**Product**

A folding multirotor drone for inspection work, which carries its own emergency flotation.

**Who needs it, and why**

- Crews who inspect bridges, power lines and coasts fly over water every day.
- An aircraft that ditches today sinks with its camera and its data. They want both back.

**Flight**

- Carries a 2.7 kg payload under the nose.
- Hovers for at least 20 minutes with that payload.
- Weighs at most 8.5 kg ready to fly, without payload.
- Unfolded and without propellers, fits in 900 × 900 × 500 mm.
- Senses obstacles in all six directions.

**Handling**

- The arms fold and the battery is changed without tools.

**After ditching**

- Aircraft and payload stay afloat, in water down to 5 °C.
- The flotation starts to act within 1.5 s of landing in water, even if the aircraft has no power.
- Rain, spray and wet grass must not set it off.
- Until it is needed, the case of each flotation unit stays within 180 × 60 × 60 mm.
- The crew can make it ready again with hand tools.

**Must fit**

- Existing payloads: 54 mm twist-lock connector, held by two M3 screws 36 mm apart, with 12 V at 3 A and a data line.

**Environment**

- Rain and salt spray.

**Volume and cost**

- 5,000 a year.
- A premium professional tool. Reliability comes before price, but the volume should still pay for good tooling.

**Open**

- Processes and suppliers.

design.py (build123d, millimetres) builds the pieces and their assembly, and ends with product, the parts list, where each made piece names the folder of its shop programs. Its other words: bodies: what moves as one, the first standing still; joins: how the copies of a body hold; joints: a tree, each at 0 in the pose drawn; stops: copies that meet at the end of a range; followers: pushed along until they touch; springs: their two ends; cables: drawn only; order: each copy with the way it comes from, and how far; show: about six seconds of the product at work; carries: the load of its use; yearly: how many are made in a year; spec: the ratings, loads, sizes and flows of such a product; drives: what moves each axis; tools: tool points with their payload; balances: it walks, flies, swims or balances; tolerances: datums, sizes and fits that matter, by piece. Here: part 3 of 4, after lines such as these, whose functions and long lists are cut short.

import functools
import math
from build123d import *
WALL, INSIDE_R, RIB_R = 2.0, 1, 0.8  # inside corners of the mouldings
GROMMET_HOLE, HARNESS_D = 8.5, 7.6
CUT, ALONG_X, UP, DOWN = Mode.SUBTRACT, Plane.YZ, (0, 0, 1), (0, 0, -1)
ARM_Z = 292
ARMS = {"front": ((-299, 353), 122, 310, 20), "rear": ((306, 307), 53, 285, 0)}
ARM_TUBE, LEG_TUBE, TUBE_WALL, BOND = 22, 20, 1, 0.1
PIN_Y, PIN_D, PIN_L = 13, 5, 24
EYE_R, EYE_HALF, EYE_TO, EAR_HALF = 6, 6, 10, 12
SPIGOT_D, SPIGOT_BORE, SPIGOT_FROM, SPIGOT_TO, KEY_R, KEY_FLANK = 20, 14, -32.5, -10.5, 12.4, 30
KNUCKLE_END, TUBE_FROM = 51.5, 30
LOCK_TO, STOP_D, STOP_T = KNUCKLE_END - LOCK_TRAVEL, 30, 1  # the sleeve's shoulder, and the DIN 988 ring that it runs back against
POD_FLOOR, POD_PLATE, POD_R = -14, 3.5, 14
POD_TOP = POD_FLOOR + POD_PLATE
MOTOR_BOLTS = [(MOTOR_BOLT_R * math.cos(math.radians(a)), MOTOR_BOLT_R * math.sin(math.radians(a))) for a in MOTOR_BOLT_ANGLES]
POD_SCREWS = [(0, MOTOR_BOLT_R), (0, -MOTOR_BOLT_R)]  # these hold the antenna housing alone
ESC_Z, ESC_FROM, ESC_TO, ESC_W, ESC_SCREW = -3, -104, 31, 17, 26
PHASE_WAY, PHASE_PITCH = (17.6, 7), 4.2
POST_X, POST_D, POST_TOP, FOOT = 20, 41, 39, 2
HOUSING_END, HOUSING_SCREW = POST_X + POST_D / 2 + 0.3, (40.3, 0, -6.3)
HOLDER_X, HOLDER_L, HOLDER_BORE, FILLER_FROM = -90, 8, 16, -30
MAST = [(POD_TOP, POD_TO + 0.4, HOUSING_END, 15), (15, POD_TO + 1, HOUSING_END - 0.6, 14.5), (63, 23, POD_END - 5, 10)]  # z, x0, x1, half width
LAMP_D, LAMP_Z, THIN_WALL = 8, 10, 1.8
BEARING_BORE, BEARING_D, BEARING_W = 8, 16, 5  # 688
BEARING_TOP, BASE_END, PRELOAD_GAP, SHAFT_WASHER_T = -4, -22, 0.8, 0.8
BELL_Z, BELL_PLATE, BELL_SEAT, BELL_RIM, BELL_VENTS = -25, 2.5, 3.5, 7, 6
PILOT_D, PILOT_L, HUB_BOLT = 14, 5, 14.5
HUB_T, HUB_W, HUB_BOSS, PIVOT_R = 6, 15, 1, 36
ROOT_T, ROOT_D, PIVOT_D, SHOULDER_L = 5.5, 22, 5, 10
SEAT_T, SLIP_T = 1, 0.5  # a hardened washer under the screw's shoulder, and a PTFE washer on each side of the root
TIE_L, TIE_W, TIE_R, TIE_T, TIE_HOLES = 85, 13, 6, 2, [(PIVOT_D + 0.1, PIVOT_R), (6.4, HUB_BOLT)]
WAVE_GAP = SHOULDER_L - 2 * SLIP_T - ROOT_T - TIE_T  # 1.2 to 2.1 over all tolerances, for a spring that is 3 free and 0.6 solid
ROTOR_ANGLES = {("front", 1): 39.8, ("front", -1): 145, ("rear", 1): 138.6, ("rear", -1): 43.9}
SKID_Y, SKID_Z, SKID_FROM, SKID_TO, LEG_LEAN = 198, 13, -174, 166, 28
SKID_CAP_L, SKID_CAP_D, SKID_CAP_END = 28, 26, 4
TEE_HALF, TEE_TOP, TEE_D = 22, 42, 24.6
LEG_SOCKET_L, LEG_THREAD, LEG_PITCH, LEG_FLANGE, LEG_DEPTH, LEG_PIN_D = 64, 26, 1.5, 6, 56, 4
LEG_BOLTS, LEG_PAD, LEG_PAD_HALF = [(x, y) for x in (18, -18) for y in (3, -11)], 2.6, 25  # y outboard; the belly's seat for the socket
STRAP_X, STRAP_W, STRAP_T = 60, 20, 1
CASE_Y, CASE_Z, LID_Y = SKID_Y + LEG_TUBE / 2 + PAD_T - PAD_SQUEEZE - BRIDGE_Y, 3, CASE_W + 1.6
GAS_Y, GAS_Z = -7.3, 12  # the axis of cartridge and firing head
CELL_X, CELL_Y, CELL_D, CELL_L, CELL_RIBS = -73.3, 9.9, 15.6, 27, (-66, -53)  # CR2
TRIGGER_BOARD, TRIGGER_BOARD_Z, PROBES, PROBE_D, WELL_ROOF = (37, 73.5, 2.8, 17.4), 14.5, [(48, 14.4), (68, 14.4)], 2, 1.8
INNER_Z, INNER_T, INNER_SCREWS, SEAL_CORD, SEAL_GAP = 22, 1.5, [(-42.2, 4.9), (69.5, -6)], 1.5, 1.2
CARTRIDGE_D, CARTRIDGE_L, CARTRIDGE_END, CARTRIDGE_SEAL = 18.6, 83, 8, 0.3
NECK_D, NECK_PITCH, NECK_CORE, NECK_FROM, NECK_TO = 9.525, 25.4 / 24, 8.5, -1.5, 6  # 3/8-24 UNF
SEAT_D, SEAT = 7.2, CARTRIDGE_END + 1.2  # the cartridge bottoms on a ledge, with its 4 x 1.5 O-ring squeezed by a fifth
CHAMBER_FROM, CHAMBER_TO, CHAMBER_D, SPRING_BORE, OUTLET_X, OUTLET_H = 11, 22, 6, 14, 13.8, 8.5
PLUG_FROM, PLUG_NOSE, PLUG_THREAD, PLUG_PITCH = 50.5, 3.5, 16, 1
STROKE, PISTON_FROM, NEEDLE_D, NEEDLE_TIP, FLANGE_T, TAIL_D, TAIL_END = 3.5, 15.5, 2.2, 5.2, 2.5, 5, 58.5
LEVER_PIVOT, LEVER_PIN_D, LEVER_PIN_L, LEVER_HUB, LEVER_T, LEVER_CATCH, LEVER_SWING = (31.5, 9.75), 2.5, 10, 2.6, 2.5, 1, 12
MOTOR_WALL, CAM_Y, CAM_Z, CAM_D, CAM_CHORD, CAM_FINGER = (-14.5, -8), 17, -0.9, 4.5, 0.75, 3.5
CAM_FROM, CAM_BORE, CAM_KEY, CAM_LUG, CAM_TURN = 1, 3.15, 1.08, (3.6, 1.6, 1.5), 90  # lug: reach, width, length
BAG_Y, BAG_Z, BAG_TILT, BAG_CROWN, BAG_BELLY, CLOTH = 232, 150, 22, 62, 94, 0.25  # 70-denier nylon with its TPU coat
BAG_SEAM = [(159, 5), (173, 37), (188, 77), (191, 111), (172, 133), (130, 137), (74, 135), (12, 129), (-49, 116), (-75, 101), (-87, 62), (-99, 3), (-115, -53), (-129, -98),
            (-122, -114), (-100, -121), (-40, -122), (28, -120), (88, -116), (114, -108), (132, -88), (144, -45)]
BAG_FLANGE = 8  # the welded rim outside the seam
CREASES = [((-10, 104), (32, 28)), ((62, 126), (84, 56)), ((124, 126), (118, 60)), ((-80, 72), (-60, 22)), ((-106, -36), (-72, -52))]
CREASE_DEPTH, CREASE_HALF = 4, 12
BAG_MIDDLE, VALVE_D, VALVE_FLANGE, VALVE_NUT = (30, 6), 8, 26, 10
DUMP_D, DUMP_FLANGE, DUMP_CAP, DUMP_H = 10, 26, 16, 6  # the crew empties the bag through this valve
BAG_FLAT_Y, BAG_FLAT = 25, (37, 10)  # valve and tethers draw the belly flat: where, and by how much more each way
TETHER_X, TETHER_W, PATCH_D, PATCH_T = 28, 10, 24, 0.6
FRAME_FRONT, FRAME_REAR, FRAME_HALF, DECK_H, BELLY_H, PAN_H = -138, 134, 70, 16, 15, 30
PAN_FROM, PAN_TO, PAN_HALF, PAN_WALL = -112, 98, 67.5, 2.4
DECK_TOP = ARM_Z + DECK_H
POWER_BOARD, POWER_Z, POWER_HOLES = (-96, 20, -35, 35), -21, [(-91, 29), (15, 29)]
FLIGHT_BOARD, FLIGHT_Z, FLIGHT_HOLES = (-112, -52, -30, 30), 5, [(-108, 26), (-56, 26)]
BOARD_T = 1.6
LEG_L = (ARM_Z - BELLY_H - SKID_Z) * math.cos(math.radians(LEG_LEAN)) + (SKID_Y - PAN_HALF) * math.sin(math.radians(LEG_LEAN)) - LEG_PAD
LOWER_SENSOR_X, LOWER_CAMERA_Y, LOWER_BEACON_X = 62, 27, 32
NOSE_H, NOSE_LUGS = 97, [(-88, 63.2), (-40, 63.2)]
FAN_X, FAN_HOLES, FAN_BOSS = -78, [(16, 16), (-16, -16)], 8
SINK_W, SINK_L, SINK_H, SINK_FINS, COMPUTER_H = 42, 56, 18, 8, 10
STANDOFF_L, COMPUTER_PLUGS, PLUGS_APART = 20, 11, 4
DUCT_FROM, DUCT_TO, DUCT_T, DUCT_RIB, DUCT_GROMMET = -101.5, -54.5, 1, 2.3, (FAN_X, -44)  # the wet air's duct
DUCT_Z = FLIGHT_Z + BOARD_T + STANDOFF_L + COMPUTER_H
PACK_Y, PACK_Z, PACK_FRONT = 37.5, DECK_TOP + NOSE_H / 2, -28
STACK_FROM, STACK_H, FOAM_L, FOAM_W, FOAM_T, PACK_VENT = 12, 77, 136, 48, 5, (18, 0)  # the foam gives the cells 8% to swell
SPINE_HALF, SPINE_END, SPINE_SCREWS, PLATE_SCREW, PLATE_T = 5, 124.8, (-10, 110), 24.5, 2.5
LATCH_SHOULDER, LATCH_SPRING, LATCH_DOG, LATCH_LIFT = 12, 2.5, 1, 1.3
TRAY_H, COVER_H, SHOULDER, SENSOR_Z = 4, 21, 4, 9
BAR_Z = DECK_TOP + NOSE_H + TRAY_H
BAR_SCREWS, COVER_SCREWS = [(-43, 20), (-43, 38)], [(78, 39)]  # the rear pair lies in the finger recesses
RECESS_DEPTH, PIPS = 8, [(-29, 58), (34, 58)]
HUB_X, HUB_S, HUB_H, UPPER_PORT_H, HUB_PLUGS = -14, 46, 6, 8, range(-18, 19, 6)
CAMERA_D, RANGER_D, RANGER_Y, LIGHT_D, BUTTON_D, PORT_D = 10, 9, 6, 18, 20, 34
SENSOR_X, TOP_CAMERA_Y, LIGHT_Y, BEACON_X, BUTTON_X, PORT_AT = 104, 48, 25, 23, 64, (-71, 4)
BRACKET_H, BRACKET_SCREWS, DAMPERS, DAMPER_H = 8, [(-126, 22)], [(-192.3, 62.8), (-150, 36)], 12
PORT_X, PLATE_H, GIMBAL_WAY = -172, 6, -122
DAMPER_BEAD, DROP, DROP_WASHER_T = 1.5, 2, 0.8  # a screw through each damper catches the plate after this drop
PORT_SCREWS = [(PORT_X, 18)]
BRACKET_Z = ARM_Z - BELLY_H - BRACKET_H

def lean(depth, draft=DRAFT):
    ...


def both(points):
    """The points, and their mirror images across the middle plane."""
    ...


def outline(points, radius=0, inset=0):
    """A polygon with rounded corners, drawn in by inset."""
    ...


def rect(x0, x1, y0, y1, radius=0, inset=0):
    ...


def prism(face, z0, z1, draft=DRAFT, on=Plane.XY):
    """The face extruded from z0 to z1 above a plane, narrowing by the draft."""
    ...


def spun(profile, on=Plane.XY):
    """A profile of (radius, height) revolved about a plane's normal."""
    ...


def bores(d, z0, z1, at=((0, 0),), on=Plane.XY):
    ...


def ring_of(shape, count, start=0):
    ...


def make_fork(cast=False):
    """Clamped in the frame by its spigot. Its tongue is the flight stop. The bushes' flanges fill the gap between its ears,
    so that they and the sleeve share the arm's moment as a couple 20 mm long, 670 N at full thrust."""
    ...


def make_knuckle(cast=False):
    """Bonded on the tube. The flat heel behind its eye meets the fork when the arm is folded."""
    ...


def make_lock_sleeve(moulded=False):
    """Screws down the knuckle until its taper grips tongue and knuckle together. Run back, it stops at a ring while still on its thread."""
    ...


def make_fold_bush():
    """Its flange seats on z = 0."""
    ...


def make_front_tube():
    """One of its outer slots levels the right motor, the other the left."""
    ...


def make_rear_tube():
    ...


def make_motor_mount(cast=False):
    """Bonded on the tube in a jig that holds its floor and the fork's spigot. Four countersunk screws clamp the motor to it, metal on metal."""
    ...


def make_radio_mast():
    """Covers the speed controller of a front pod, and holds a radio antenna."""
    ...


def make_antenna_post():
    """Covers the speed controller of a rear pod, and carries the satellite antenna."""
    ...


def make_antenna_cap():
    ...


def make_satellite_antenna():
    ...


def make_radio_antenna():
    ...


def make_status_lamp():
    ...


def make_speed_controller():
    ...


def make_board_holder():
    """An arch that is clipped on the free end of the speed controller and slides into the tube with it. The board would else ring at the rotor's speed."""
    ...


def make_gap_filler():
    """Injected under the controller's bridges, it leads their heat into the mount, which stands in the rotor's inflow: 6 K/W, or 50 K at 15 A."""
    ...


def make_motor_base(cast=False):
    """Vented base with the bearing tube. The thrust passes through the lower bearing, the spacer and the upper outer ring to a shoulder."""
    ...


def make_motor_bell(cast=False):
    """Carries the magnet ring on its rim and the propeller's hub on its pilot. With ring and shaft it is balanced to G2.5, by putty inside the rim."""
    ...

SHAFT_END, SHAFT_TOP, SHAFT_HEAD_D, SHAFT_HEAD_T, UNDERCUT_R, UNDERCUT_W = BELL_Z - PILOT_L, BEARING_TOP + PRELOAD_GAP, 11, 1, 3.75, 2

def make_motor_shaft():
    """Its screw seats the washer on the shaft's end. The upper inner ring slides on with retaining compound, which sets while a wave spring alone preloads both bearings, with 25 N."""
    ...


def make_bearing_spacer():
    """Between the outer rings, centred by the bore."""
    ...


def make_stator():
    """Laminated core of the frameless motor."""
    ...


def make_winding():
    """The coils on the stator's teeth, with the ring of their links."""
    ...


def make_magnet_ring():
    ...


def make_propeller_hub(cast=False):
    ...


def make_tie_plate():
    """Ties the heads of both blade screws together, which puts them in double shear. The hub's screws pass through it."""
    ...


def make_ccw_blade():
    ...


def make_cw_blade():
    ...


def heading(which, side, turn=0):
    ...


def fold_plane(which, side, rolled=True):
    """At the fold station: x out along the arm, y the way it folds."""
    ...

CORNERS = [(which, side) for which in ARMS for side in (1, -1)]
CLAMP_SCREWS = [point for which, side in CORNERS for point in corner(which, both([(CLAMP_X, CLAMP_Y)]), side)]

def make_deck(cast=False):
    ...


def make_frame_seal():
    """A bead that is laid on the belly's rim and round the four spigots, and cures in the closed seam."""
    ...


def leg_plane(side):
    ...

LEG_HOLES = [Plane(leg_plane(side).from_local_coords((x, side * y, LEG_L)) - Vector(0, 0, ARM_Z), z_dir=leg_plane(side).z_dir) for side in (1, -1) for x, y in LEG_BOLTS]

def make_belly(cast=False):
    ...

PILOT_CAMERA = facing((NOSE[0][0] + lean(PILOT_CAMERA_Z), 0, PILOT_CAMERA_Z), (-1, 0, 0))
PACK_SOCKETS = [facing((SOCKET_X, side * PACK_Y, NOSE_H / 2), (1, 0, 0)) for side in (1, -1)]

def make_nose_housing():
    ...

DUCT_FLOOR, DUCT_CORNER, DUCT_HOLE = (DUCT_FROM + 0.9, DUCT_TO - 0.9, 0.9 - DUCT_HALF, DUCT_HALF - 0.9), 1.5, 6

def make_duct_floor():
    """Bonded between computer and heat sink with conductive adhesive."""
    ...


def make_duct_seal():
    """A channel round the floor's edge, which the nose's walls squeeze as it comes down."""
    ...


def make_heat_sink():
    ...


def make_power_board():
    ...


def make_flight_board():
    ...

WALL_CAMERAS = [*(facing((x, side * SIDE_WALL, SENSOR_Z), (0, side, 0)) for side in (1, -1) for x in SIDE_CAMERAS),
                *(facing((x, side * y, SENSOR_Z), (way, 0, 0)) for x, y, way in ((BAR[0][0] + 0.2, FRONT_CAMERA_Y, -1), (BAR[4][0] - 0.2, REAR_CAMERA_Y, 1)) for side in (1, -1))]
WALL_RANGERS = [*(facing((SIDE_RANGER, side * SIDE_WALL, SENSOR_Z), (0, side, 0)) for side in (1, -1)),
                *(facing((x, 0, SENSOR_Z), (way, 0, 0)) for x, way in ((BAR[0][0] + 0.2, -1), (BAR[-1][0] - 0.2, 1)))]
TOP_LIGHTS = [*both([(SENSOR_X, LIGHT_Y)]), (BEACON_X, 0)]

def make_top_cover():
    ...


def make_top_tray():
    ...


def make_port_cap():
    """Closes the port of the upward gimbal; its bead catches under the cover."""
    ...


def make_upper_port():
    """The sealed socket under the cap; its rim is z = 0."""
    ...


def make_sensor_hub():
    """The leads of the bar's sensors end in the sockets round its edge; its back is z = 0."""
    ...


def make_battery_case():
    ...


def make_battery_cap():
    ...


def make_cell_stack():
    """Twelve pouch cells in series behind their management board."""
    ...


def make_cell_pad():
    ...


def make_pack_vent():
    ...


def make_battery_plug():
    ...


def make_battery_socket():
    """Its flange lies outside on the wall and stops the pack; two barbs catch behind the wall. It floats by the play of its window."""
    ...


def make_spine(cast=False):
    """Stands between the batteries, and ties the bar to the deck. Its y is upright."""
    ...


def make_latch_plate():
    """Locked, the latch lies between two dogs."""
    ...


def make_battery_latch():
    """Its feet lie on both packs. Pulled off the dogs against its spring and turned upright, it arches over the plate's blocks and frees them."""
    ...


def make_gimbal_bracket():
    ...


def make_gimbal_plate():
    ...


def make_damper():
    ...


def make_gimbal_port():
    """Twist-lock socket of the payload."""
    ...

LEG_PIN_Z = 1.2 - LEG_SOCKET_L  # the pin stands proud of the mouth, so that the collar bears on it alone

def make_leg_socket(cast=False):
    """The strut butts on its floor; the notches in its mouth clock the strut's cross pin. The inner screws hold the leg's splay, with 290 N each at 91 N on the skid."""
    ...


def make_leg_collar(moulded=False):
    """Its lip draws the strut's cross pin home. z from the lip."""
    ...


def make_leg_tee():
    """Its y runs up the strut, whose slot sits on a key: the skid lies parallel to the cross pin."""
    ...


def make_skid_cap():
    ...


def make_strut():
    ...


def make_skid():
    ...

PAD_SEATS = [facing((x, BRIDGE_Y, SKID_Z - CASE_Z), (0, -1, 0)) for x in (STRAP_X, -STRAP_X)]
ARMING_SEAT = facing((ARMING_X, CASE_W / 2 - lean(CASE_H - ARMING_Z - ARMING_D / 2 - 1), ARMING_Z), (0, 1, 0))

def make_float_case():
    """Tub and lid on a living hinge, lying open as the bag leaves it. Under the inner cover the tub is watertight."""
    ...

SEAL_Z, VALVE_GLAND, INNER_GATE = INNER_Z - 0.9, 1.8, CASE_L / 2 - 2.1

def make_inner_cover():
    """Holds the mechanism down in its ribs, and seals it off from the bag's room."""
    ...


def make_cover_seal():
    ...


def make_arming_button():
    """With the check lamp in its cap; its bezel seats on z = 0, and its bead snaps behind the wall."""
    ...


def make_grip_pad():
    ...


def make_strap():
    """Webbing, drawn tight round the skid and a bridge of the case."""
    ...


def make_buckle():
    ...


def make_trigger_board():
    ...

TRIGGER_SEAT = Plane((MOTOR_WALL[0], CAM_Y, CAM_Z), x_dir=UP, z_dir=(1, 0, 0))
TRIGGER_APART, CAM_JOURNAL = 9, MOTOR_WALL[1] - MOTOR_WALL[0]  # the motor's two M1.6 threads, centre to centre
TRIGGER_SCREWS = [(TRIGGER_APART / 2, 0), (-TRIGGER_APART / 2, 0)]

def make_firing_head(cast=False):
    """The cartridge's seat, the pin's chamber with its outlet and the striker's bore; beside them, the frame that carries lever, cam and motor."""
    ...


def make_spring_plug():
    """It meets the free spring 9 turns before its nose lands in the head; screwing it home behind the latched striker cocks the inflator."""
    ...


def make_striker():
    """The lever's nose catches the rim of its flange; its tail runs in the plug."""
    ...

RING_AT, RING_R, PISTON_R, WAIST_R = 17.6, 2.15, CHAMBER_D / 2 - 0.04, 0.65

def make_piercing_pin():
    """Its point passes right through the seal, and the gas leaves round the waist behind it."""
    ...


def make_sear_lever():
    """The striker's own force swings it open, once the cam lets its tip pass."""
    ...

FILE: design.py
def make_sear_cam():
    """A half shaft that runs in the head and floats on the motor's D shaft; z from the motor's face.

    The lever presses on its round, so only friction opposes the motor: 0.22 N m times the coefficient, 0.03 greased and 0.07 dry.
    """
    reach, width, length = CAM_LUG
    with BuildPart() as cam:
        add(bores(CAM_D - 0.03, CAM_FROM, CAM_JOURNAL + CAM_FINGER))
        add(prism(rect(-CAM_CHORD, CAM_D, -CAM_D, CAM_D), CAM_JOURNAL + CAM_FINGER, CAM_JOURNAL - 0.3), mode=CUT)
        add(prism(rect(0, reach, -width / 2, width / 2), CAM_FROM, CAM_FROM + length, 0).rotate(Axis.Z, CAM_TURN / 2 - 90))
        with BuildSketch():
            Circle(CAM_BORE / 2)
            add(rect(-2, 2, CAM_KEY, 2), mode=CUT)
        extrude(amount=TRIGGER_SHAFT_L + 0.3, mode=CUT)
    return cam.part


def coil(outer, wire, length):
    with BuildPart() as spring:
        add(spun([(outer / 2 - wire, 0), (outer / 2, 0), (outer / 2, length), (outer / 2 - wire, length)]))
    return spring.part


# outside diameter, wire, fitted length, free length, active coils
MAIN_SPRING = (13.6, 2.5, PLUG_FROM - CHAMBER_TO - FLANGE_T, 31.5, 5.5)  # 410 N cocked, 375 N on a seal that needs 260, 305 N once through, 250 N at the end
RETURN_SPRING = (4.6, 0.5, PISTON_FROM - CHAMBER_FROM, 9.4, 5)


def make_main_spring():
    return coil(*MAIN_SPRING[:3])


def make_return_spring():
    return coil(*RETURN_SPRING[:3])


def make_cartridge():
    r, neck, hole, start = CARTRIDGE_D / 2, NECK_D / 2, NEEDLE_D / 2 + 0.05, CARTRIDGE_END - CARTRIDGE_L
    dome = lambda radius: [(radius * math.sin(a), start + r - radius * math.cos(a)) for a in (k * math.pi / 12 for k in range(7))]
    with BuildPart() as cartridge:
        add(spun([*dome(r), (r, -12), (r - 1, -8), (neck + 0.6, -3), (neck, NECK_FROM), (neck, NECK_TO), (4.1, NECK_TO), (4.1, CARTRIDGE_END), (hole, CARTRIDGE_END), (hole, CARTRIDGE_END - CARTRIDGE_SEAL), (neck - 1.5, CARTRIDGE_END - CARTRIDGE_SEAL),
                  (neck - 1.5, -2), (r - 1.8, -8.6), (r - 0.9, -12), *dome(r - 0.9)[::-1]]))
    return cartridge.part


def o_ring(bore, cord):
    with BuildPart() as ring:
        Torus((bore + cord) / 2, cord / 2)
    return ring.part


def make_water_probe():
    """Moulded into the roof of its well, which shrinks tight round it. The board is soldered on its other end, and so held on the wells."""
    r = PROBE_D / 2
    with BuildPart() as probe:
        add(spun([(0, -0.6), (1.8, -0.6), (1.8, 0), (r, 0), (r, 4.6), (r - 0.3, 5), (0, 5)]))
    return probe.part


def make_trigger_cell():
    with BuildPart() as cell:
        add(spun([(0, 0), (CELL_D / 2, 0), (CELL_D / 2, CELL_L - 1), (2.8, CELL_L - 1), (2.8, CELL_L), (0, CELL_L)]))
    return cell.part


def make_inflation_valve():
    """A brass stem, turned by its hexagon while the bag keeps still on a swivel; a check valve, a soft neck and a weldable flange. z from the head's axis."""
    nut = INNER_Z + INNER_T + VALVE_GLAND - GAS_Z
    tilt = math.radians(BAG_TILT)
    top = BAG_Z - valve_y() * math.sin(tilt) - BAG_BELLY * math.cos(tilt) - CASE_Z - GAS_Z
    seat = Plane((0, 0, top), x_dir=(1, 0, 0), z_dir=(0, math.sin(tilt), math.cos(tilt)))
    with BuildPart() as valve:
        add(spun([(0, 3.6), (2.5, 3.6), (2.5, OUTLET_H), (VALVE_D / 2, OUTLET_H), (VALVE_D / 2, nut + 4), (2.8, nut + 5), (2.8, top + 4), (0, top + 4)]))
        add(hexagon(VALVE_NUT, nut, nut + 3))
        split(bisect_by=seat, keep=Keep.BOTTOM)
        add(spun([(0, 0), (VALVE_FLANGE / 2, 0), (VALVE_FLANGE / 2, -0.8), (6, -1.6), (5, -5), (0, -5)], seat))
        add(bores(2.6, 0, top + 4), mode=CUT)
    return valve.part


# ---------------------------------------------------------------- float bag

def bag_plane(side):
    tilt = math.radians(BAG_TILT)
    return Plane((0, side * BAG_Y, BAG_Z), x_dir=(1, 0, 0), z_dir=(0, side * math.sin(tilt), math.cos(tilt)))


def valve_y():
    """Where the valve's upright stem meets the belly, across the seam's plane."""
    tilt = math.radians(BAG_TILT)
    return (CASE_Y + GAS_Y - BAG_Y + BAG_BELLY * math.sin(tilt)) / math.cos(tilt)


def creased(point):
    """How far the folds that run in from the rim sink the upper panel."""
    sunk = 0
    for a, b in CREASES:
        along, off = Vector(b) - Vector(a), point - Vector(a)
        nearest = along * min(max(off.dot(along) / along.dot(along), 0), 1)
        sunk += CREASE_DEPTH * math.exp(-((off - nearest).length / CREASE_HALF) ** 2)
    return sunk


def skid_under_bag():
    return bag_plane(1).to_local_coords(Vector(0, SKID_Y, SKID_Z))


BAG_SPOKES = 88


def closed_line(points):
    return Wire([Edge.make_spline(points, periodic=True, parameters=list(range(len(points) + 1)))])


def bag_rings(side, lower, inset):
    """Points of the cloth, ring by ring from the seam to the crown, or to the flat of the valve. The strut presses a hollow into the belly."""
    steps = 12
    seam = Edge.make_spline(BAG_SEAM, periodic=True)
    middle = Vector(BAG_MIDDLE)
    pole, depth, (longer, wider) = (Vector(0, BAG_FLAT_Y), -BAG_BELLY, BAG_FLAT) if lower else (middle, BAG_CROWN, (0, 0))
    strut = skid_under_bag()
    slope = math.radians(90 - LEG_LEAN - BAG_TILT)
    rings = []
    for step in range(steps + 1):
        turn = math.radians(14 + 69 * step / steps)
        size = math.cos(turn) / math.cos(math.radians(14))
        rise = (math.sin(turn) - math.sin(math.radians(14))) / (math.sin(math.radians(83)) - math.sin(math.radians(14)))
        ring = []
        for k in range(BAG_SPOKES):
            spoke = seam @ (k / BAG_SPOKES) - middle
            out = spoke.normalized()
            point = middle + (pole - middle + Vector(out.X * longer, out.Y * wider)) * rise ** 4 + out * (spoke.length * size + (140 - spoke.length) * size * (1 - size) ** 2)
            wall = strut.Y + (strut.Z - depth * rise) / math.tan(slope) + (LEG_TUBE / 2 + 2.5) / math.sin(slope) - (point.X / 11) ** 2 / 2
            y = (point.Y + wall + math.hypot(point.Y - wall, 8)) / 2 if lower and step else point.Y
            height = depth * rise - (0 if lower else creased(point) * math.sin(math.pi * step / steps) * (step < steps))
            point = Vector(point.X, y) - out * inset * math.cos(turn)
            ring.append((point.X, side * point.Y, height - math.copysign(inset, depth) * math.sin(turn) if step else math.copysign(CLOTH - inset, depth)))
        rings.append(ring)
    return rings


def bag_skin(side, lower, inset):
    """The cloth's faces, and its two rims."""
    rings, band = [closed_line(ring) for ring in bag_rings(side, lower, inset)], 3
    return [Shell.make_loft(rings[k:k + band + 1]).face() for k in range(0, len(rings) - 1, band)], rings[0], rings[-1]


def bag_rim(side, z):
    """The outer edge of the flange, on which both panels are welded face to face."""
    seam = Edge.make_spline(BAG_SEAM, periodic=True)
    points = (seam @ (k / BAG_SPOKES) + (seam % (k / BAG_SPOKES)).cross(Vector(UP)) * BAG_FLANGE for k in range(BAG_SPOKES))
    return closed_line([(point.X, side * point.Y, z) for point in points])

def bag_panel(side, lower):
    (outside, seam, crown), (inside, inner_seam, inner_crown) = (bag_skin(side, lower, inset) for inset in (0, CLOTH))
    welded, free = bag_rim(side, 0), bag_rim(side, -CLOTH if lower else CLOTH)
    flange = [Face(welded, [inner_seam]), Shell.make_loft([welded, free], True).face(), Face(free, [seam])]
    with BuildPart() as panel:
        add(Solid(Shell([*flange, *outside, Face(crown), *inside, Face(inner_crown)])).fix())
        if lower:
            add(bores(VALVE_D, -BAG_BELLY - 1, -BAG_BELLY + 1, [(0, side * valve_y())]), mode=CUT)
        else:
            add(bores(DUMP_D, BAG_CROWN - 1, BAG_CROWN + 1, [(BAG_MIDDLE[0], side * BAG_MIDDLE[1])]), mode=CUT)
    return panel.part


def make_right_upper_panel():
    return bag_panel(1, False)


def make_left_upper_panel():
    return bag_panel(-1, False)


def make_right_lower_panel():
    return bag_panel(1, True)


def make_left_lower_panel():
    return bag_panel(-1, True)


def make_tether():
    """Webbing, hitched tight round the skid, whose ends are sewn to a patch on the bag; from the skid's axis.

    Two of them take the bag's 60 N of lift, and the bag leans on the strut, so that the valve carries nothing.
    """
    top, foot = -BAG_BELLY - PATCH_T - skid_under_bag().Z, 16
    with BuildPart() as tether:
        with BuildSketch(ALONG_X):
            Circle(LEG_TUBE / 2 + STRAP_T)
            with Locations((0, top)):
                Rectangle(2 * STRAP_T, top, align=(Align.CENTER, Align.MAX))
                Rectangle(foot, STRAP_T, align=(Align.CENTER, Align.MAX))
            Circle(LEG_TUBE / 2, mode=CUT)
        extrude(amount=TETHER_W / 2, both=True)
    return tether.part


def make_tether_patch():
    with BuildPart() as patch:
        add(bores(PATCH_D, 0, -PATCH_T))
    return patch.part


def make_dump_valve():
    """With its cap on; its flange lies on the flat of the bag's crown, z = 0."""
    bore, cap = DUMP_D / 2, DUMP_CAP / 2
    with BuildPart() as valve:
        add(spun([(bore, 0), (DUMP_FLANGE / 2, 0), (DUMP_FLANGE / 2, 0.8), (cap, 1.2), (cap, DUMP_H), (0, DUMP_H), (0, DUMP_H - 2), (bore, DUMP_H - 2)]))
    return valve.part


# ---------------------------------------------------------------- bought units and standard parts

def make_camera():
    """Lens barrel on its board; the front is z = 0."""
    with BuildPart() as camera:
        add(spun([(0, 0), (2.6, -0.3), (3, -0.8), (3.8, 0.2), (CAMERA_D / 2, 0.2), (CAMERA_D / 2, -4), (0, -4)]))
        add([prism(rect(-5.4, 5.4, -5.4, 5.4, 2.5), -4, -5.2, 0), prism(rect(-3, 3, -2, 2), -5.2, -6.5, 0)])
    return camera.part


def make_range_finder():
    with BuildPart() as ranger:
        add([*bores(RANGER_D, 0, -4, [(RANGER_Y, 0), (-RANGER_Y, 0)]), prism(rect(-12, 12, -5, 5, 2), -4, -6, 0)])
    return ranger.part


def make_light():
    with BuildPart() as light:
        add(spun([(0, 2), (3, 1.8), (3.4, 1.2), (7, 1.6), (LIGHT_D / 2, 0.8), (LIGHT_D / 2, -WALL), (LIGHT_D / 2 + 1.2, -WALL), (LIGHT_D / 2 + 1.2, -4.5), (0, -4.5)]))
    return light.part


def make_power_button():
    with BuildPart() as button:
        add(spun([(0, 0.6), (7.2, 0.4), (7.4, -0.4), (8, -0.4), (8.2, 0.6), (BUTTON_D / 2, 0.4), (BUTTON_D / 2, -WALL), (BUTTON_D / 2 + 1.5, -WALL), (BUTTON_D / 2 + 1.5, -4), (6, -4), (6, -10), (0, -10)]))
    return button.part


def make_computer():
    """Its sockets lie along the rear edge."""
    back = FLIGHT_BOARD[1]
    with BuildPart() as computer:
        add(prism(rect(*FLIGHT_BOARD, 3), 0, WALL, 0))
        add(prism(rect(FAN_X - SINK_W / 2, FAN_X + SINK_W / 2, -SINK_W / 2, SINK_W / 2, 1), WALL, COMPUTER_H, 0))
        add(prism(rect(back - 4.5, back, -21.9, 21.9), WALL, WALL + 3.4, 0))
        with Locations((back, 0, WALL + 1.7)):
            with GridLocations(0, PLUGS_APART, 1, COMPUTER_PLUGS):
                Box(6, 3, 2, mode=CUT)
        add(bores(3.2, 0, WALL, both(FLIGHT_HOLES)), mode=CUT)
    return computer.part


def hexagon(across, z0, z1):
    return prism(outline([(across / math.sqrt(3) * math.cos(k * math.pi / 3), across / math.sqrt(3) * math.sin(k * math.pi / 3)) for k in range(6)]), z0, z1, 0)


@functools.cache
def button_screw(d, length):
    """ISO 7380."""
    r, high = 0.95 * d, 0.55 * d
    with BuildPart() as screw:
        add(spun([(0, -length), (0.38 * d, -length), (d / 2, 0.12 * d - length), (d / 2, 0), (r, 0), (r, 0.15 * high), (0.8 * r, 0.62 * high), (0.45 * r, high), (0, high)]))
        add(hexagon(0.64 * d, 0.35 * high, high), mode=CUT)
    return screw.part


def cap_screw(d, length):
    """ISO 4762."""
    r = 0.94 * d
    with BuildPart() as screw:
        add(spun([(0, -length), (0.38 * d, -length), (d / 2, 0.12 * d - length), (d / 2, 0), (r, 0), (r, 0.9 * d), (r - 0.1 * d, d), (0, d)]))
        add(hexagon(0.94 * d, 0.45 * d, d), mode=CUT)
    return screw.part


@functools.cache
def sunk_screw(d, length):
    """ISO 10642."""
    r = 1.12 * d
    with BuildPart() as screw:
        add(spun([(0, -length), (0.4 * d, -length), (d / 2, 0.1 * d - length), (d / 2, d / 2 - r), (r, 0), (0, 0)]))
        add(hexagon(0.66 * d, -0.44 * d, 0), mode=CUT)
    return screw.part


@functools.cache
def tapping_screw(d, length):
    r, high = 0.95 * d, 0.83 * d
    with BuildPart() as screw:
        add(spun([(0, -length), (0.1 * d, -length), (d / 2, 0.8 * d - length), (d / 2, 0), (r, 0), (r, 0.55 * high), (0.65 * r, high), (0, high)]))
        add(ring_of(prism(rect(-d / 2, d / 2, -0.12 * d, 0.12 * d), 0.45 * high, high, 0), 4)[:2], mode=CUT)
    return screw.part


def shoulder_screw(length):
    with BuildPart() as screw:
        add(spun([(0, -8), (1.6, -8), (2, -7.6), (2, -2), (1.5, -2), (1.5, 0), (PIVOT_D / 2, 0), (PIVOT_D / 2, length), (4.5, length), (4.5, length + 3.6), (4.1, length + 4), (0, length + 4)]))
        add(hexagon(2.5, length + 2, length + 4), mode=CUT)
    return screw.part


def make_lock_nut():
    """ISO 10511, M3."""
    with BuildPart() as nut:
        add([hexagon(5.5, 0, 2.4), spun([(0, 2.4), (2.6, 2.4), (2.6, 3.5), (2.2, 4), (0, 4)])])
        add(bores(3, 0, 4), mode=CUT)
    return nut.part


@functools.cache
def washer(bore, d, thick):
    with BuildPart() as part:
        add(spun([(bore / 2, 0), (d / 2, 0), (d / 2, thick), (bore / 2, thick)]))
    return part.part


@functools.cache
def dowel(d, length):
    with BuildPart() as part:
        add(spun([(0, 0), (0.4 * d, 0), (d / 2, 0.1 * d), (d / 2, length - 0.1 * d), (0.4 * d, length), (0, length)]))
    return part.part


def make_bearing_outer():
    with BuildPart() as ring:
        add(spun([(5.35, 0.3), (6.7, 0.3), (6.7, 0), (BEARING_D / 2, 0), (BEARING_D / 2, BEARING_W), (6.7, BEARING_W), (6.7, BEARING_W - 0.3), (5.35, BEARING_W - 0.3)]))
    return ring.part


def grommet(hole, bore, length):
    """A flanged rubber bush, pushed into its hole from above."""
    with BuildPart() as bush:
        add(spun([(bore / 2, 1), (hole / 2 + 1.2, 1), (hole / 2 + 1.2, 0), (hole / 2 + 0.3, 0), (hole / 2 + 0.3, 0.7 - length), (hole / 2 - 0.3, -length), (bore / 2, -length)]))
    return bush.part


def make_pin_seal():
    with BuildPart() as seal:
        Torus(2.57, 0.5)
    return seal.part


# ---------------------------------------------------------------- catalogue units: gear motor, fan, standoff

TRIGGER_W = 12  # width
TRIGGER_H = 10  # thickness over the flats
TRIGGER_GEARS = 9  # gearbox length
TRIGGER_CAN = 15  # motor length behind the gearbox
TRIGGER_BACK = 27  # length behind the front, terminals or encoder included
TRIGGER_SHAFT = 3  # shaft diameter
TRIGGER_FLAT = 2.5  # shaft over its flat
TRIGGER_SHAFT_L = 4  # shaft length from the front, ordered short
TRIGGER_BOSS = 4  # boss round the shaft, diameter
TRIGGER_BOSS_H = 0.8  # boss height
TRIGGER_ENCODER = 0  # width of the encoder's board, 0 without


def make_trigger_motor():
    end = -TRIGGER_GEARS - TRIGGER_CAN
    top = Align.CENTER, Align.CENTER, Align.MAX
    with BuildPart() as motor:
        Box(TRIGGER_W, TRIGGER_H, 1.5, align=top)  # front plate
        with Locations((0, 0, -TRIGGER_GEARS + 1)):
            Box(TRIGGER_W, TRIGGER_H, 1, align=top)
        with Locations((TRIGGER_W / 2 - 1.1, 1.1 - TRIGGER_H / 2, -0.5), (1.1 - TRIGGER_W / 2, TRIGGER_H / 2 - 1.1, -0.5)):
            Cylinder(1, TRIGGER_GEARS - 1, align=top)  # posts between the plates
        with Locations((-1.8, -1.8, 0.8 - TRIGGER_GEARS)):
            Cylinder(2.9, 3.2, align=(Align.CENTER, Align.CENTER, Align.MIN))  # a middle gear
        Cylinder(TRIGGER_BOSS / 2, TRIGGER_BOSS_H, align=(Align.CENTER, Align.CENTER, Align.MIN))
        Cylinder(TRIGGER_SHAFT / 2 + 0.03, 4, mode=Mode.SUBTRACT)
        with Locations(*TRIGGER_SCREWS):
            Cylinder(0.8, 4, mode=Mode.SUBTRACT)
        with BuildSketch(Plane.XY.offset(-TRIGGER_GEARS)):
            Circle(TRIGGER_W / 2)
            Rectangle(TRIGGER_W + 1, TRIGGER_H, mode=Mode.INTERSECT)
        extrude(amount=-TRIGGER_CAN)
        with Locations((0, 0, end)):
            Cylinder(2.5, 1, align=top)  # rear bearing
        with Locations((-4, 0, end), (4, 0, end)):
            Box(0.4, 1.8, 3, align=top)  # terminals
        if TRIGGER_ENCODER:
            with Locations((0, 0, end - 2)):
                Box(TRIGGER_ENCODER, TRIGGER_H, 1, align=top)
                Cylinder(0.5, 4, align=top)
            with Locations((0, 0, -TRIGGER_BACK)):
                Cylinder(3.8, 3, align=(Align.CENTER, Align.CENTER, Align.MIN))  # magnet on the motor's rear shaft
    return motor.part


def make_trigger_shaft():
    with BuildPart() as shaft:
        with Locations((0, 0, -4.5)):
            Cylinder(TRIGGER_SHAFT / 2, TRIGGER_SHAFT_L + 4.5, align=(Align.CENTER, Align.CENTER, Align.MIN))
        with Locations((0, TRIGGER_FLAT - TRIGGER_SHAFT / 2, TRIGGER_BOSS_H + 0.2)):
            Box(TRIGGER_SHAFT, TRIGGER_SHAFT, TRIGGER_SHAFT_L, align=(Align.CENTER, Align.MIN, Align.MIN), mode=Mode.SUBTRACT)
        with BuildSketch(Plane.XY.offset(-4.5)):
            Circle(3.3)
            with PolarLocations(3.5, 22):
                Rectangle(0.9, 0.5)  # teeth of the last gear
        extrude(amount=2.8)
    return shaft.part


FAN_S = 40  # side of the square frame
FAN_T = 10  # depth of the frame
FAN_P = 32  # pitch of the four screw holes
FAN_HOLE = 3.5  # screw hole
FAN_FL = 5  # thickness of each of the two flanges
FAN_BORE = 37.4  # air duct's inner diameter
FAN_HUB = 21  # rotor hub's diameter
FAN_BLADES = 7  # blades
FAN_ARMS = 3  # struts that hold the motor
FAN_ARM = 2  # depth of the struts
FAN_WIRE = 1.2  # lead's outer diameter


def make_fan_frame():
    with BuildPart() as frame:
        with BuildSketch(Plane.XY, Plane.XY.offset(FAN_T - FAN_FL)):
            RectangleRounded(FAN_S, FAN_S, (FAN_S - FAN_P) * 0.42)
        extrude(amount=FAN_FL)
        with Locations((0, 0, FAN_T / 2)):
            Cylinder(FAN_S / 2 - 0.2, FAN_T)
            Cylinder(FAN_BORE / 2, FAN_T, mode=Mode.SUBTRACT)
        with Locations((0, 0, FAN_ARM / 2)):
            Cylinder(FAN_HUB / 2, FAN_ARM)  # motor's base, with the circuit board inside
        reach = (FAN_BORE + 1 - FAN_HUB) / 2 + 1
        for k in range(FAN_ARMS):
            with Locations(Location((0, 0, 0), (0, 0, 360 / FAN_ARMS * k - 90)) * Location((FAN_HUB / 2 - 1 + reach / 2, 0, FAN_ARM / 2))):
                Box(reach, 2 * FAN_WIRE + 1.4, FAN_ARM)
        with Locations(*[(x, y, FAN_T / 2) for x in (-FAN_P / 2, FAN_P / 2) for y in (-FAN_P / 2, FAN_P / 2)]):
            Cylinder(FAN_HOLE / 2, FAN_T, mode=Mode.SUBTRACT)
        with Locations((0, -FAN_HUB / 2 + 1 - FAN_S / 2, FAN_WIRE / 2)):
            Box(2 * FAN_WIRE + 0.1, FAN_S, FAN_WIRE + 0.1, mode=Mode.SUBTRACT)  # the leads' channel, out through the flange
    return frame.part


def make_fan_rotor():
    low, high = FAN_ARM + 0.4, FAN_T - 0.5
    tall, tip = high - low - 0.8, FAN_BORE / 2 - 0.012 * FAN_S - 0.1
    with BuildPart() as blade:
        for r, lean in ((FAN_HUB / 2 - 0.6, 48), (tip + 2, 28)):
            c, s = math.cos(math.radians(lean)), math.sin(math.radians(lean))
            half = tall / s / 2 * 0.94
            with BuildSketch(Plane((r, 0, (low + high) / 2), (0, c, s), (1, 0, 0))):
                with BuildLine():
                    ThreePointArc((-half, 0), (0, half * 0.14 + 0.5 + FAN_S / 150), (half, 0))
                    ThreePointArc((half, 0), (0, half * 0.14), (-half, 0))
                make_face()
        loft()
        with Locations((0, 0, (low + high) / 2)):
            Cylinder(tip, high - low, mode=Mode.INTERSECT)
    with BuildPart() as rotor:
        with Locations((0, 0, (low + high) / 2)):
            Cylinder(FAN_HUB / 2, high - low)
        fillet(rotor.edges().group_by(Axis.Z)[-1], FAN_HUB * 0.04)
        for k in range(FAN_BLADES):
            add(blade.part.rotate(Axis.Z, 360 / FAN_BLADES * k))
    return rotor.part


STANDOFF_M = 3  # both threads, major diameter
STANDOFF_PITCH = 0.5  # thread pitch
STANDOFF_STUD = 6  # stud length
STANDOFF_AF = 5.5  # width across flats
STANDOFF_DEPTH = 6  # female thread depth


def make_standoff():
    up, down = (Align.CENTER, Align.CENTER, Align.MIN), (Align.CENTER, Align.CENTER, Align.MAX)
    with BuildPart() as standoff:
        Cylinder(0.59 * STANDOFF_AF, STANDOFF_L, align=up)
        chamfer(standoff.edges().filter_by(GeomType.CIRCLE), 0.08 * STANDOFF_AF)  # turned ends, which cut the hexagon's corners
        with BuildSketch():
            RegularPolygon(STANDOFF_AF / 2, 6, major_radius=False, rotation=30)
        extrude(amount=STANDOFF_L, mode=Mode.INTERSECT)
        with Locations((0, 0, STANDOFF_L)):
            Cylinder(STANDOFF_M / 2, STANDOFF_DEPTH, align=down, mode=Mode.SUBTRACT)  # female thread, at its major diameter
        Cylinder(STANDOFF_M / 2 - 0.65 * STANDOFF_PITCH, 1.5 * STANDOFF_PITCH, align=down)  # undercut
        with Locations((0, 0, -1.5 * STANDOFF_PITCH)):
            Cylinder(STANDOFF_M / 2, STANDOFF_STUD - 1.5 * STANDOFF_PITCH, align=down)  # stud
        chamfer(standoff.edges().group_by(Axis.Z)[0], 0.6 * STANDOFF_PITCH)
    return standoff.part


# ---------------------------------------------------------------- where things stand

SIDES = (1, -1)
FLIP = Rot(180, 0, 0)
TO_X = ALONG_X.location
FOLDS = [fold_plane(*arm).location for arm in CORNERS]
PODS = [Plane((ARMS[which][0][0], side * ARMS[which][0][1], ARM_Z), x_dir=heading(which, side), z_dir=UP).location for which, side in CORNERS]
MOTORS = [pod * Pos(0, 0, POD_FLOOR) for pod in PODS]
ROTORS = [Pos(motor.position) * Rot(0, 0, ROTOR_ANGLES[arm]) for motor, arm in zip(MOTORS, CORNERS)]
HUBS = [rotor * Pos(0, 0, BELL_Z) for rotor in ROTORS]
PIVOTS = [hub * Rot(0, 0, turn) * Pos(PIVOT_R, 0, -HUB_T - HUB_BOSS - SEAT_T) for hub in HUBS for turn in (0, 180)]
HANDS = (1, -1, -1, 1)  # 1: anticlockwise from above
BEARINGS = [motor * Pos(0, 0, z) for motor in MOTORS for z in (BEARING_TOP - BEARING_W, BASE_END)]
LAMPS = [pod * Pos(x, 0, LAMP_Z) * TO_X for pod, x in zip(PODS, [HOUSING_END - 0.4] * 2 + [POST_X + POST_D / 2] * 2)]
MAST_LEAN = math.degrees(math.atan2(MAST[1][2] - MAST[2][2], MAST[2][0] - THIN_WALL - MAST[1][0]))
AERIAL_AT = Pos(MAST[1][2] - THIN_WALL - 0.04, 0, MAST[1][0]) * Rot(0, -MAST_LEAN, 0) * Pos(0, 0, 2)
LEGS = [leg_plane(side).location for side in SIDES]
FRAME_AT, NOSE_AT, BAR_AT = Pos(0, 0, ARM_Z), Pos(0, 0, DECK_TOP), Pos(0, 0, BAR_Z)
TOP_AT, UNDER_AT = BAR_AT * Pos(0, 0, COVER_H), FRAME_AT * Pos(0, 0, -PAN_H) * FLIP
COMPUTER_AT = NOSE_AT * Pos(0, 0, FLIGHT_Z + BOARD_T + STANDOFF_L)
FAN_AT = NOSE_AT * Pos(FAN_X, 0, NOSE_H - WALL - FAN_BOSS - FAN_T)
DUCT_AT = NOSE_AT * Pos(0, 0, DUCT_Z)
SPINE_AT = Plane((0, 0, PACK_Z), x_dir=(1, 0, 0), z_dir=(0, -1, 0)).location
LATCH_AT = Pos(SPINE_END, 0, PACK_Z) * TO_X
PACKS = [Plane((PACK_FRONT, side * PACK_Y, PACK_Z), x_dir=(0, side, 0), z_dir=(1, 0, 0)).location for side in SIDES]
PLATE_AT = Pos(0, 0, BRACKET_Z - DAMPER_H)
DROP_TOPS = [Pos(x, y, BRACKET_Z + WALL + DAMPER_BEAD) for x, y in both(DAMPERS)]
DROP_ENDS = [PLATE_AT * Pos(x, y, -PLATE_H - DROP - DROP_WASHER_T) for x, y in both(DAMPERS)]
FLOATS = [Pos(-side * OUTLET_X, side * CASE_Y, CASE_Z) * Rot(0, 0, 90 - 90 * side) for side in SIDES]
HEADS = [unit * Pos(0, GAS_Y, GAS_Z) for unit in FLOATS]
GASES = [head * TO_X for head in HEADS]
TRIGGERS = [head * TRIGGER_SEAT.location for head in HEADS]
SLINGS = [bag_plane(side).location * Pos(x, side * skid_under_bag().Y) for side in SIDES for x in (TETHER_X, -TETHER_X)]
DUMPS = [bag_plane(side).location * Pos(BAG_MIDDLE[0], side * BAG_MIDDLE[1], BAG_CROWN) for side in SIDES]
CAMERAS = [*(BAR_AT * on.location for on in WALL_CAMERAS), *(TOP_AT * Pos(*at) for at in both([(SENSOR_X, TOP_CAMERA_Y)])),
           *(UNDER_AT * Pos(*at) for at in both([(LOWER_SENSOR_X, LOWER_CAMERA_Y)])), NOSE_AT * PILOT_CAMERA.location]
RANGERS = [*(BAR_AT * on.location for on in WALL_RANGERS), TOP_AT * Pos(SENSOR_X, 0) * Rot(0, 0, 90), UNDER_AT * Pos(LOWER_SENSOR_X, 0) * Rot(0, 0, 90)]
LIGHTS = [*(TOP_AT * Pos(*at) for at in TOP_LIGHTS), UNDER_AT * Pos(LOWER_BEACON_X, 0)]


def at_each(places, part, *within):
    """Copies of a part: at each place, and there at each spot within it."""
    return [place * spot * part for place in places for spot in within or [Location()]]


def spots(points, z, turn=Location()):
    return [Pos(x, y, z) * turn for x, y in points]


if __name__ == "__main__":
    under_hub = Pos(0, 0, -SLIP_T - ROOT_T / 2)
    assembly = Compound(children=[
        FRAME_AT * make_belly(),  # Belly-1
        FRAME_AT * make_deck(),  # Deck-1
        FRAME_AT * make_frame_seal(),  # Frame seal-1
        *at_each([FRAME_AT], button_screw(4, 25), *spots(CLAMP_SCREWS, -BELLY_H, FLIP)),  # Frame screw
        FRAME_AT * Pos(0, 0, POWER_Z) * make_power_board(),  # Power board-1
        *at_each([FRAME_AT], button_screw(3, 6), *spots(both(POWER_HOLES), POWER_Z + BOARD_T)),  # Power board screw
        NOSE_AT * Pos(0, 0, FLIGHT_Z) * make_flight_board(),  # Flight board-1
        *at_each([NOSE_AT], make_standoff(), *spots(both(FLIGHT_HOLES), FLIGHT_Z + BOARD_T)),  # Standoff
        COMPUTER_AT * make_computer(),  # Vision computer-1
        *at_each([COMPUTER_AT], button_screw(3, 6), *spots(both(FLIGHT_HOLES), WALL)),  # Computer screw
        DUCT_AT * make_duct_floor(),  # Duct floor-1
        DUCT_AT * make_duct_seal(),  # Duct seal-1
        DUCT_AT * Pos(*DUCT_GROMMET, DUCT_T) * grommet(DUCT_HOLE, 2, 2.5),  # Fan grommet-1
        DUCT_AT * Pos(FAN_X, 0, DUCT_T) * Rot(90, 0, 0) * make_heat_sink(),  # Heat sink-1
        NOSE_AT * make_nose_housing(),  # Nose housing-1
        *at_each([NOSE_AT], button_screw(3, 8), *spots(both(NOSE_LUGS), PLATE_T)),  # Nose screw
        FAN_AT * make_fan_frame(),  # Fan frame-1
        FAN_AT * make_fan_rotor(),  # Fan rotor-1
        *at_each([FAN_AT], tapping_screw(2.9, 16), *spots(FAN_HOLES, 0, FLIP)),  # Fan screw
        *at_each([NOSE_AT * on.location for on in PACK_SOCKETS], make_battery_socket()),  # Battery socket
        BAR_AT * make_top_tray(),  # Top tray-1
        BAR_AT * make_top_cover(),  # Top cover-1
        *at_each([TOP_AT], tapping_screw(2.9, 32), *spots(both(BAR_SCREWS), -2.6)),  # Bar screw
        *at_each([TOP_AT], tapping_screw(2.9, 9.5), *spots(both(COVER_SCREWS), -RECESS_DEPTH)),  # Cover screw
        *at_each(CAMERAS, make_camera()),  # Camera
        *at_each(RANGERS, make_range_finder()),  # Range finder
        *at_each(LIGHTS, make_light()),  # Light
        TOP_AT * Pos(BUTTON_X, 0) * make_power_button(),  # Power button-1
        TOP_AT * Pos(*PORT_AT) * make_port_cap(),  # Port cap-1
        TOP_AT * Pos(*PORT_AT, -WALL) * make_upper_port(),  # Upper port-1
        TOP_AT * Pos(HUB_X, 0, -WALL) * make_sensor_hub(),  # Sensor hub-1
        SPINE_AT * make_spine(),  # Spine-1
        *at_each([Pos(x, 0) for x in SPINE_SCREWS], button_screw(3, 8), BAR_AT * Pos(0, 0, WALL - TRAY_H), NOSE_AT * Pos(0, 0, -WALL) * FLIP),  # Spine screw
        LATCH_AT * make_latch_plate(),  # Latch plate-1
        *at_each([LATCH_AT], sunk_screw(3, 8), *spots(both([(0, PLATE_SCREW)]), PLATE_T)),  # Latch plate screw
        LATCH_AT * Pos(0, 0, PLATE_T) * make_battery_latch(),  # Battery latch-1
        LATCH_AT * Pos(0, 0, LATCH_SHOULDER - LATCH_SPRING) * washer(5.3, 8, LATCH_SPRING),  # Latch washer-1
        LATCH_AT * shoulder_screw(LATCH_SHOULDER),  # Latch screw-1
        *at_each(PACKS, make_battery_case()),  # Battery case
        *at_each(PACKS, make_battery_cap()),  # Battery cap
        *at_each(PACKS, make_cell_stack()),  # Cell stack
        *at_each(PACKS, make_cell_pad(), *(Plane((-2, side * STACK_H / 2, STACK_FROM + 2 + FOAM_L / 2), x_dir=UP, z_dir=(0, side, 0)).location for side in SIDES)),  # Cell pad
        *at_each(PACKS, make_pack_vent(), Pos(*PACK_VENT, WALL)),  # Pack vent
        *at_each(PACKS, make_battery_plug()),  # Battery plug
        Pos(0, 0, BRACKET_Z) * make_gimbal_bracket(),  # Gimbal bracket-1
        *at_each([Location()], button_screw(3, 14), *spots(both(BRACKET_SCREWS), BRACKET_Z, FLIP)),  # Bracket screw
        *at_each([PLATE_AT], make_damper(), *spots(both(DAMPERS), DAMPER_H / 2)),  # Damper
        PLATE_AT * make_gimbal_plate(),  # Gimbal plate-1
        PLATE_AT * Pos(PORT_X, 0, -PLATE_H) * make_gimbal_port(),  # Gimbal port-1
        *at_each([PLATE_AT], button_screw(3, 12), *spots(both(PORT_SCREWS), 0)),  # Port screw
        *at_each(DROP_TOPS, button_screw(3, 30), Pos(0, 0, DROP_WASHER_T)),  # Anti-drop screw
        *at_each(DROP_TOPS + DROP_ENDS, washer(3.2, 9, DROP_WASHER_T)),  # Anti-drop washer
        *at_each(DROP_ENDS, make_lock_nut(), FLIP),  # Anti-drop nut
        *at_each(FOLDS, make_fork()),  # Fork
        *at_each(FOLDS, dowel(PIN_D, PIN_L), Pos(0, PIN_Y, -PIN_L / 2)),  # Fold pin
        *at_each(FOLDS, make_knuckle()),  # Knuckle
        *at_each(FOLDS, make_fold_bush(), Pos(0, PIN_Y, EYE_HALF), Pos(0, PIN_Y, -EYE_HALF) * FLIP),  # Fold bush
        *at_each(FOLDS, make_lock_sleeve(), TO_X),  # Lock sleeve
        *at_each(FOLDS, washer(ARM_TUBE + BOND, STOP_D, STOP_T), Pos(KNUCKLE_END, 0) * TO_X),  # Stop ring
        *at_each(FOLDS[:2], make_front_tube(), Pos(TUBE_FROM, 0) * TO_X),  # Front tube
        *at_each(FOLDS[2:], make_rear_tube(), Pos(TUBE_FROM, 0) * TO_X),  # Rear tube
        *at_each(PODS, make_motor_mount()),  # Motor mount
        *at_each([*(pod * Pos(*PHASE_WAY, POD_TOP) for pod in PODS), FRAME_AT * Pos(GIMBAL_WAY, 0, WALL - BELLY_H)], grommet(GROMMET_HOLE, 6.4, POD_PLATE)),  # Grommet
        *at_each(FOLDS, grommet(SPIGOT_BORE - 1, HARNESS_D, 24), Pos(SPIGOT_FROM - 2.9, 0) * Rot(0, -90, 0)),  # Strain relief
        *at_each(PODS, make_board_holder(), Pos(HOLDER_X, 0) * TO_X),  # Board holder
        *at_each(PODS, make_speed_controller(), Pos(0, 0, ESC_Z)),  # Speed controller
        *at_each(PODS, make_gap_filler()),  # Gap filler
        *at_each(PODS, button_screw(3, 6), Pos(ESC_SCREW, 0, ESC_Z + BOARD_T)),  # Controller screw
        *at_each(PODS[:2], make_radio_mast()),  # Radio mast
        *at_each(PODS[:2], make_radio_antenna(), AERIAL_AT),  # Radio antenna
        *at_each(PODS[2:], make_antenna_post()),  # Antenna post
        *at_each(PODS[2:], make_satellite_antenna(), Pos(POST_X, 0, POST_TOP)),  # Satellite antenna
        *at_each(PODS[2:], make_antenna_cap(), Pos(POST_X, 0)),  # Antenna cap
        *at_each(LAMPS, make_status_lamp()),  # Status lamp
        *at_each(PODS, sunk_screw(3, 8), *spots(MOTOR_BOLTS, POD_TOP)),  # Motor screw
        *at_each(PODS, button_screw(3, 5), *spots(POD_SCREWS, POD_TOP + FOOT)),  # Pod screw
        *at_each(PODS, button_screw(3, 6), Pos(*HOUSING_SCREW) * TO_X),  # Housing screw
        *at_each(MOTORS, make_motor_base()),  # Motor base
        *at_each(MOTORS, make_stator()),  # Stator core
        *at_each(MOTORS, make_winding()),  # Stator winding
        *at_each(BEARINGS, make_bearing_outer()),  # Bearing outer ring
        *at_each(BEARINGS, washer(BEARING_BORE, 10.6, BEARING_W)),  # Bearing inner ring
        *at_each(MOTORS, make_bearing_spacer(), Pos(0, 0, BASE_END + BEARING_W)),  # Bearing spacer
        *at_each(HUBS, make_motor_bell()),  # Motor bell
        *at_each(ROTORS, make_magnet_ring()),  # Magnet ring
        *at_each(ROTORS, make_motor_shaft()),  # Motor shaft
        *at_each(ROTORS, washer(BEARING_BORE + 0.2, 10.6, PRELOAD_GAP), Pos(0, 0, BEARING_TOP)),  # Preload washer
        *at_each(ROTORS, washer(3.7, 11, SHAFT_WASHER_T), Pos(0, 0, SHAFT_TOP)),  # Shaft washer
        *at_each(ROTORS, button_screw(3, 6), Pos(0, 0, SHAFT_TOP + SHAFT_WASHER_T)),  # Shaft screw
        *at_each(HUBS, make_propeller_hub()),  # Propeller hub
        *at_each(HUBS, button_screw(3, 10), *spots([(HUB_BOLT, 0), (-HUB_BOLT, 0)], -HUB_T, FLIP)),  # Hub screw
        *at_each(PIVOTS[:2] + PIVOTS[6:], make_ccw_blade(), under_hub),  # CCW blade
        *at_each(PIVOTS[2:6], make_cw_blade(), under_hub),  # CW blade
        *at_each(PIVOTS, washer(4.1, 11, SEAT_T)),  # Seat washer
        *at_each(PIVOTS, washer(5.3, 10, SLIP_T), FLIP, Pos(0, 0, -SLIP_T - ROOT_T) * FLIP),  # Blade washer
        *at_each(PIVOTS, washer(5.3, 10, WAVE_GAP), Pos(0, 0, TIE_T - SHOULDER_L)),  # Blade spring washer
        *at_each(HUBS, make_tie_plate(), Pos(0, 0, -HUB_T - HUB_BOSS - SEAT_T - SHOULDER_L)),  # Tie plate
        *at_each(PIVOTS, shoulder_screw(SHOULDER_L), FLIP),  # Blade screw

        *at_each([leg * Rot(0, 0, 90 - 90 * side) for leg, side in zip(LEGS, SIDES)], make_leg_socket(), Pos(0, 0, LEG_L)),  # Leg socket
        *at_each([FRAME_AT * hole.location for hole in LEG_HOLES], button_screw(4, 10), Pos(0, 0, LEG_PAD + PAN_WALL)),  # Leg screw
        *at_each(LEGS, make_leg_collar(), Pos(0, 0, LEG_L + LEG_PIN_Z - LEG_PIN_D / 2)),  # Leg collar
        *at_each(LEGS, dowel(LEG_PIN_D, 24), Pos(-12, 0, LEG_L + LEG_PIN_Z) * TO_X),  # Leg pin
        *at_each(LEGS, make_strut(), Pos(0, 0, TEE_D / 2)),  # Strut
        *at_each(LEGS, make_leg_tee(), Rot(90, 0, 0)),  # Leg tee
        *at_each(LEGS, make_skid(), Pos(SKID_FROM + SKID_CAP_END, 0) * TO_X),  # Skid
        *at_each(LEGS, make_skid_cap(), Pos(SKID_FROM, 0) * Rot(0, 90, 0), Pos(SKID_TO, 0) * Rot(0, -90, 0)),  # Skid cap
        *at_each(FLOATS, make_float_case()),  # Float case
        *at_each(FLOATS, make_inner_cover()),  # Inner cover
        *at_each(FLOATS, tapping_screw(2.2, 6.5), *spots(INNER_SCREWS, INNER_Z + INNER_T)),  # Float screw
        *at_each(FLOATS, make_cover_seal(), Pos(0, 0, SEAL_Z)),  # Cover seal
        *at_each(FLOATS, o_ring(VALVE_D, SEAL_CORD), Pos(OUTLET_X, GAS_Y, INNER_Z + INNER_T + VALVE_GLAND / 2)),  # Valve seal
        *at_each(FLOATS, make_arming_button(), ARMING_SEAT.location),  # Arming button
        *at_each(FLOATS, make_grip_pad(), *(seat.location for seat in PAD_SEATS)),  # Grip pad
        *at_each(FLOATS, make_strap(), Pos(STRAP_X, 0), Pos(-STRAP_X, 0)),  # Strap
        *at_each(FLOATS, make_buckle(), *spots([(x, SKID_Y - CASE_Y - LEG_TUBE / 2 - STRAP_T) for x in (STRAP_X, -STRAP_X)], SKID_Z - CASE_Z, Rot(90, 0, 0))),  # Buckle
        *at_each(FLOATS, make_trigger_board(), Pos(0, 0, TRIGGER_BOARD_Z)),  # Trigger board
        *at_each(FLOATS, make_water_probe(), *spots(PROBES, TRIGGER_BOARD_Z - WELL_ROOF)),  # Water probe
        *at_each(FLOATS, make_trigger_cell(), Pos(CELL_X, CELL_Y, GAS_Z) * TO_X),  # Trigger cell
        *at_each(HEADS, make_firing_head()),  # Firing head
        *at_each(GASES, make_cartridge()),  # Cartridge
        *at_each(GASES, o_ring(4, SEAL_CORD), Pos(0, 0, (CARTRIDGE_END + SEAT) / 2)),  # Seat ring
        *at_each(GASES, make_piercing_pin()),  # Piercing pin
        *at_each(GASES, make_pin_seal(), Pos(0, 0, RING_AT)),  # Pin seal
        *at_each(GASES, make_return_spring(), Pos(0, 0, CHAMBER_FROM)),  # Return spring
        *at_each(GASES, make_striker()),  # Striker
        *at_each(GASES, make_main_spring(), Pos(0, 0, CHAMBER_TO + FLANGE_T)),  # Main spring
        *at_each(GASES, make_spring_plug()),  # Spring plug
        *at_each(HEADS, make_sear_lever(), Pos(*LEVER_PIVOT) * Rot(0, 0, -LEVER_SWING)),  # Sear lever
        *at_each(HEADS, dowel(LEVER_PIN_D, LEVER_PIN_L), Pos(*LEVER_PIVOT, -LEVER_PIN_L / 2)),  # Lever pin
        *at_each(TRIGGERS, make_sear_cam()),  # Sear cam
        *at_each(TRIGGERS, make_trigger_motor()),  # Trigger motor
        *at_each(TRIGGERS, make_trigger_shaft()),  # Trigger shaft
        *at_each(TRIGGERS, cap_screw(1.6, 8), *(Pos(x, y, CAM_JOURNAL - lean(abs(x + CAM_Z))) for x, y in TRIGGER_SCREWS)),  # Trigger screw
        *at_each(HEADS, make_inflation_valve(), Pos(OUTLET_X, 0)),  # Inflation valve
        *at_each(SLINGS, make_tether(), Pos(0, 0, skid_under_bag().Z)),  # Tether
        *at_each(SLINGS, make_tether_patch(), Pos(0, 0, -BAG_BELLY)),  # Tether patch
        *at_each(DUMPS, make_dump_valve()),  # Dump valve
        bag_plane(1).location * make_right_upper_panel(),  # Right upper panel-1
        bag_plane(1).location * make_right_lower_panel(),  # Right lower panel-1
        bag_plane(-1).location * make_left_upper_panel(),  # Left upper panel-1
        bag_plane(-1).location * make_left_lower_panel(),  # Left lower panel-1
    ])


# ---------------------------------------------------------------- product

def made(name, material, finish, **more):
    return {name: {"folder": name.lower().replace(" ", "_"), "material": material, "finish": finish, **more}}


def bought(name, what, finish=None, grams=None, material=None, **more):
    given = {"finish": finish, "grams": grams, "material": material}
    return {name: {"bought": what, **{key: value for key, value in given.items() if value}, **more}}


def thread(male, d, pitch, start, end):
    return {"male": male, "d": d, "pitch": pitch, "from": list(start), "to": list(end)}


def along_z(male, d, pitch, z0, z1, at=(0, 0)):
    return thread(male, d, pitch, (*at, z0), (*at, z1))


GREY, DARK, BLACK, COAT, ORANGE = "#55565e plastic", "#34343a plastic", "#1c1c1f plastic", "#3a3a40 paint", "#ff4a1c fabric"
CASTING, NYLON, SHELL, STEEL = "aluminium A380", "PA6-GF30", "PC-ABS", "blackened steel"
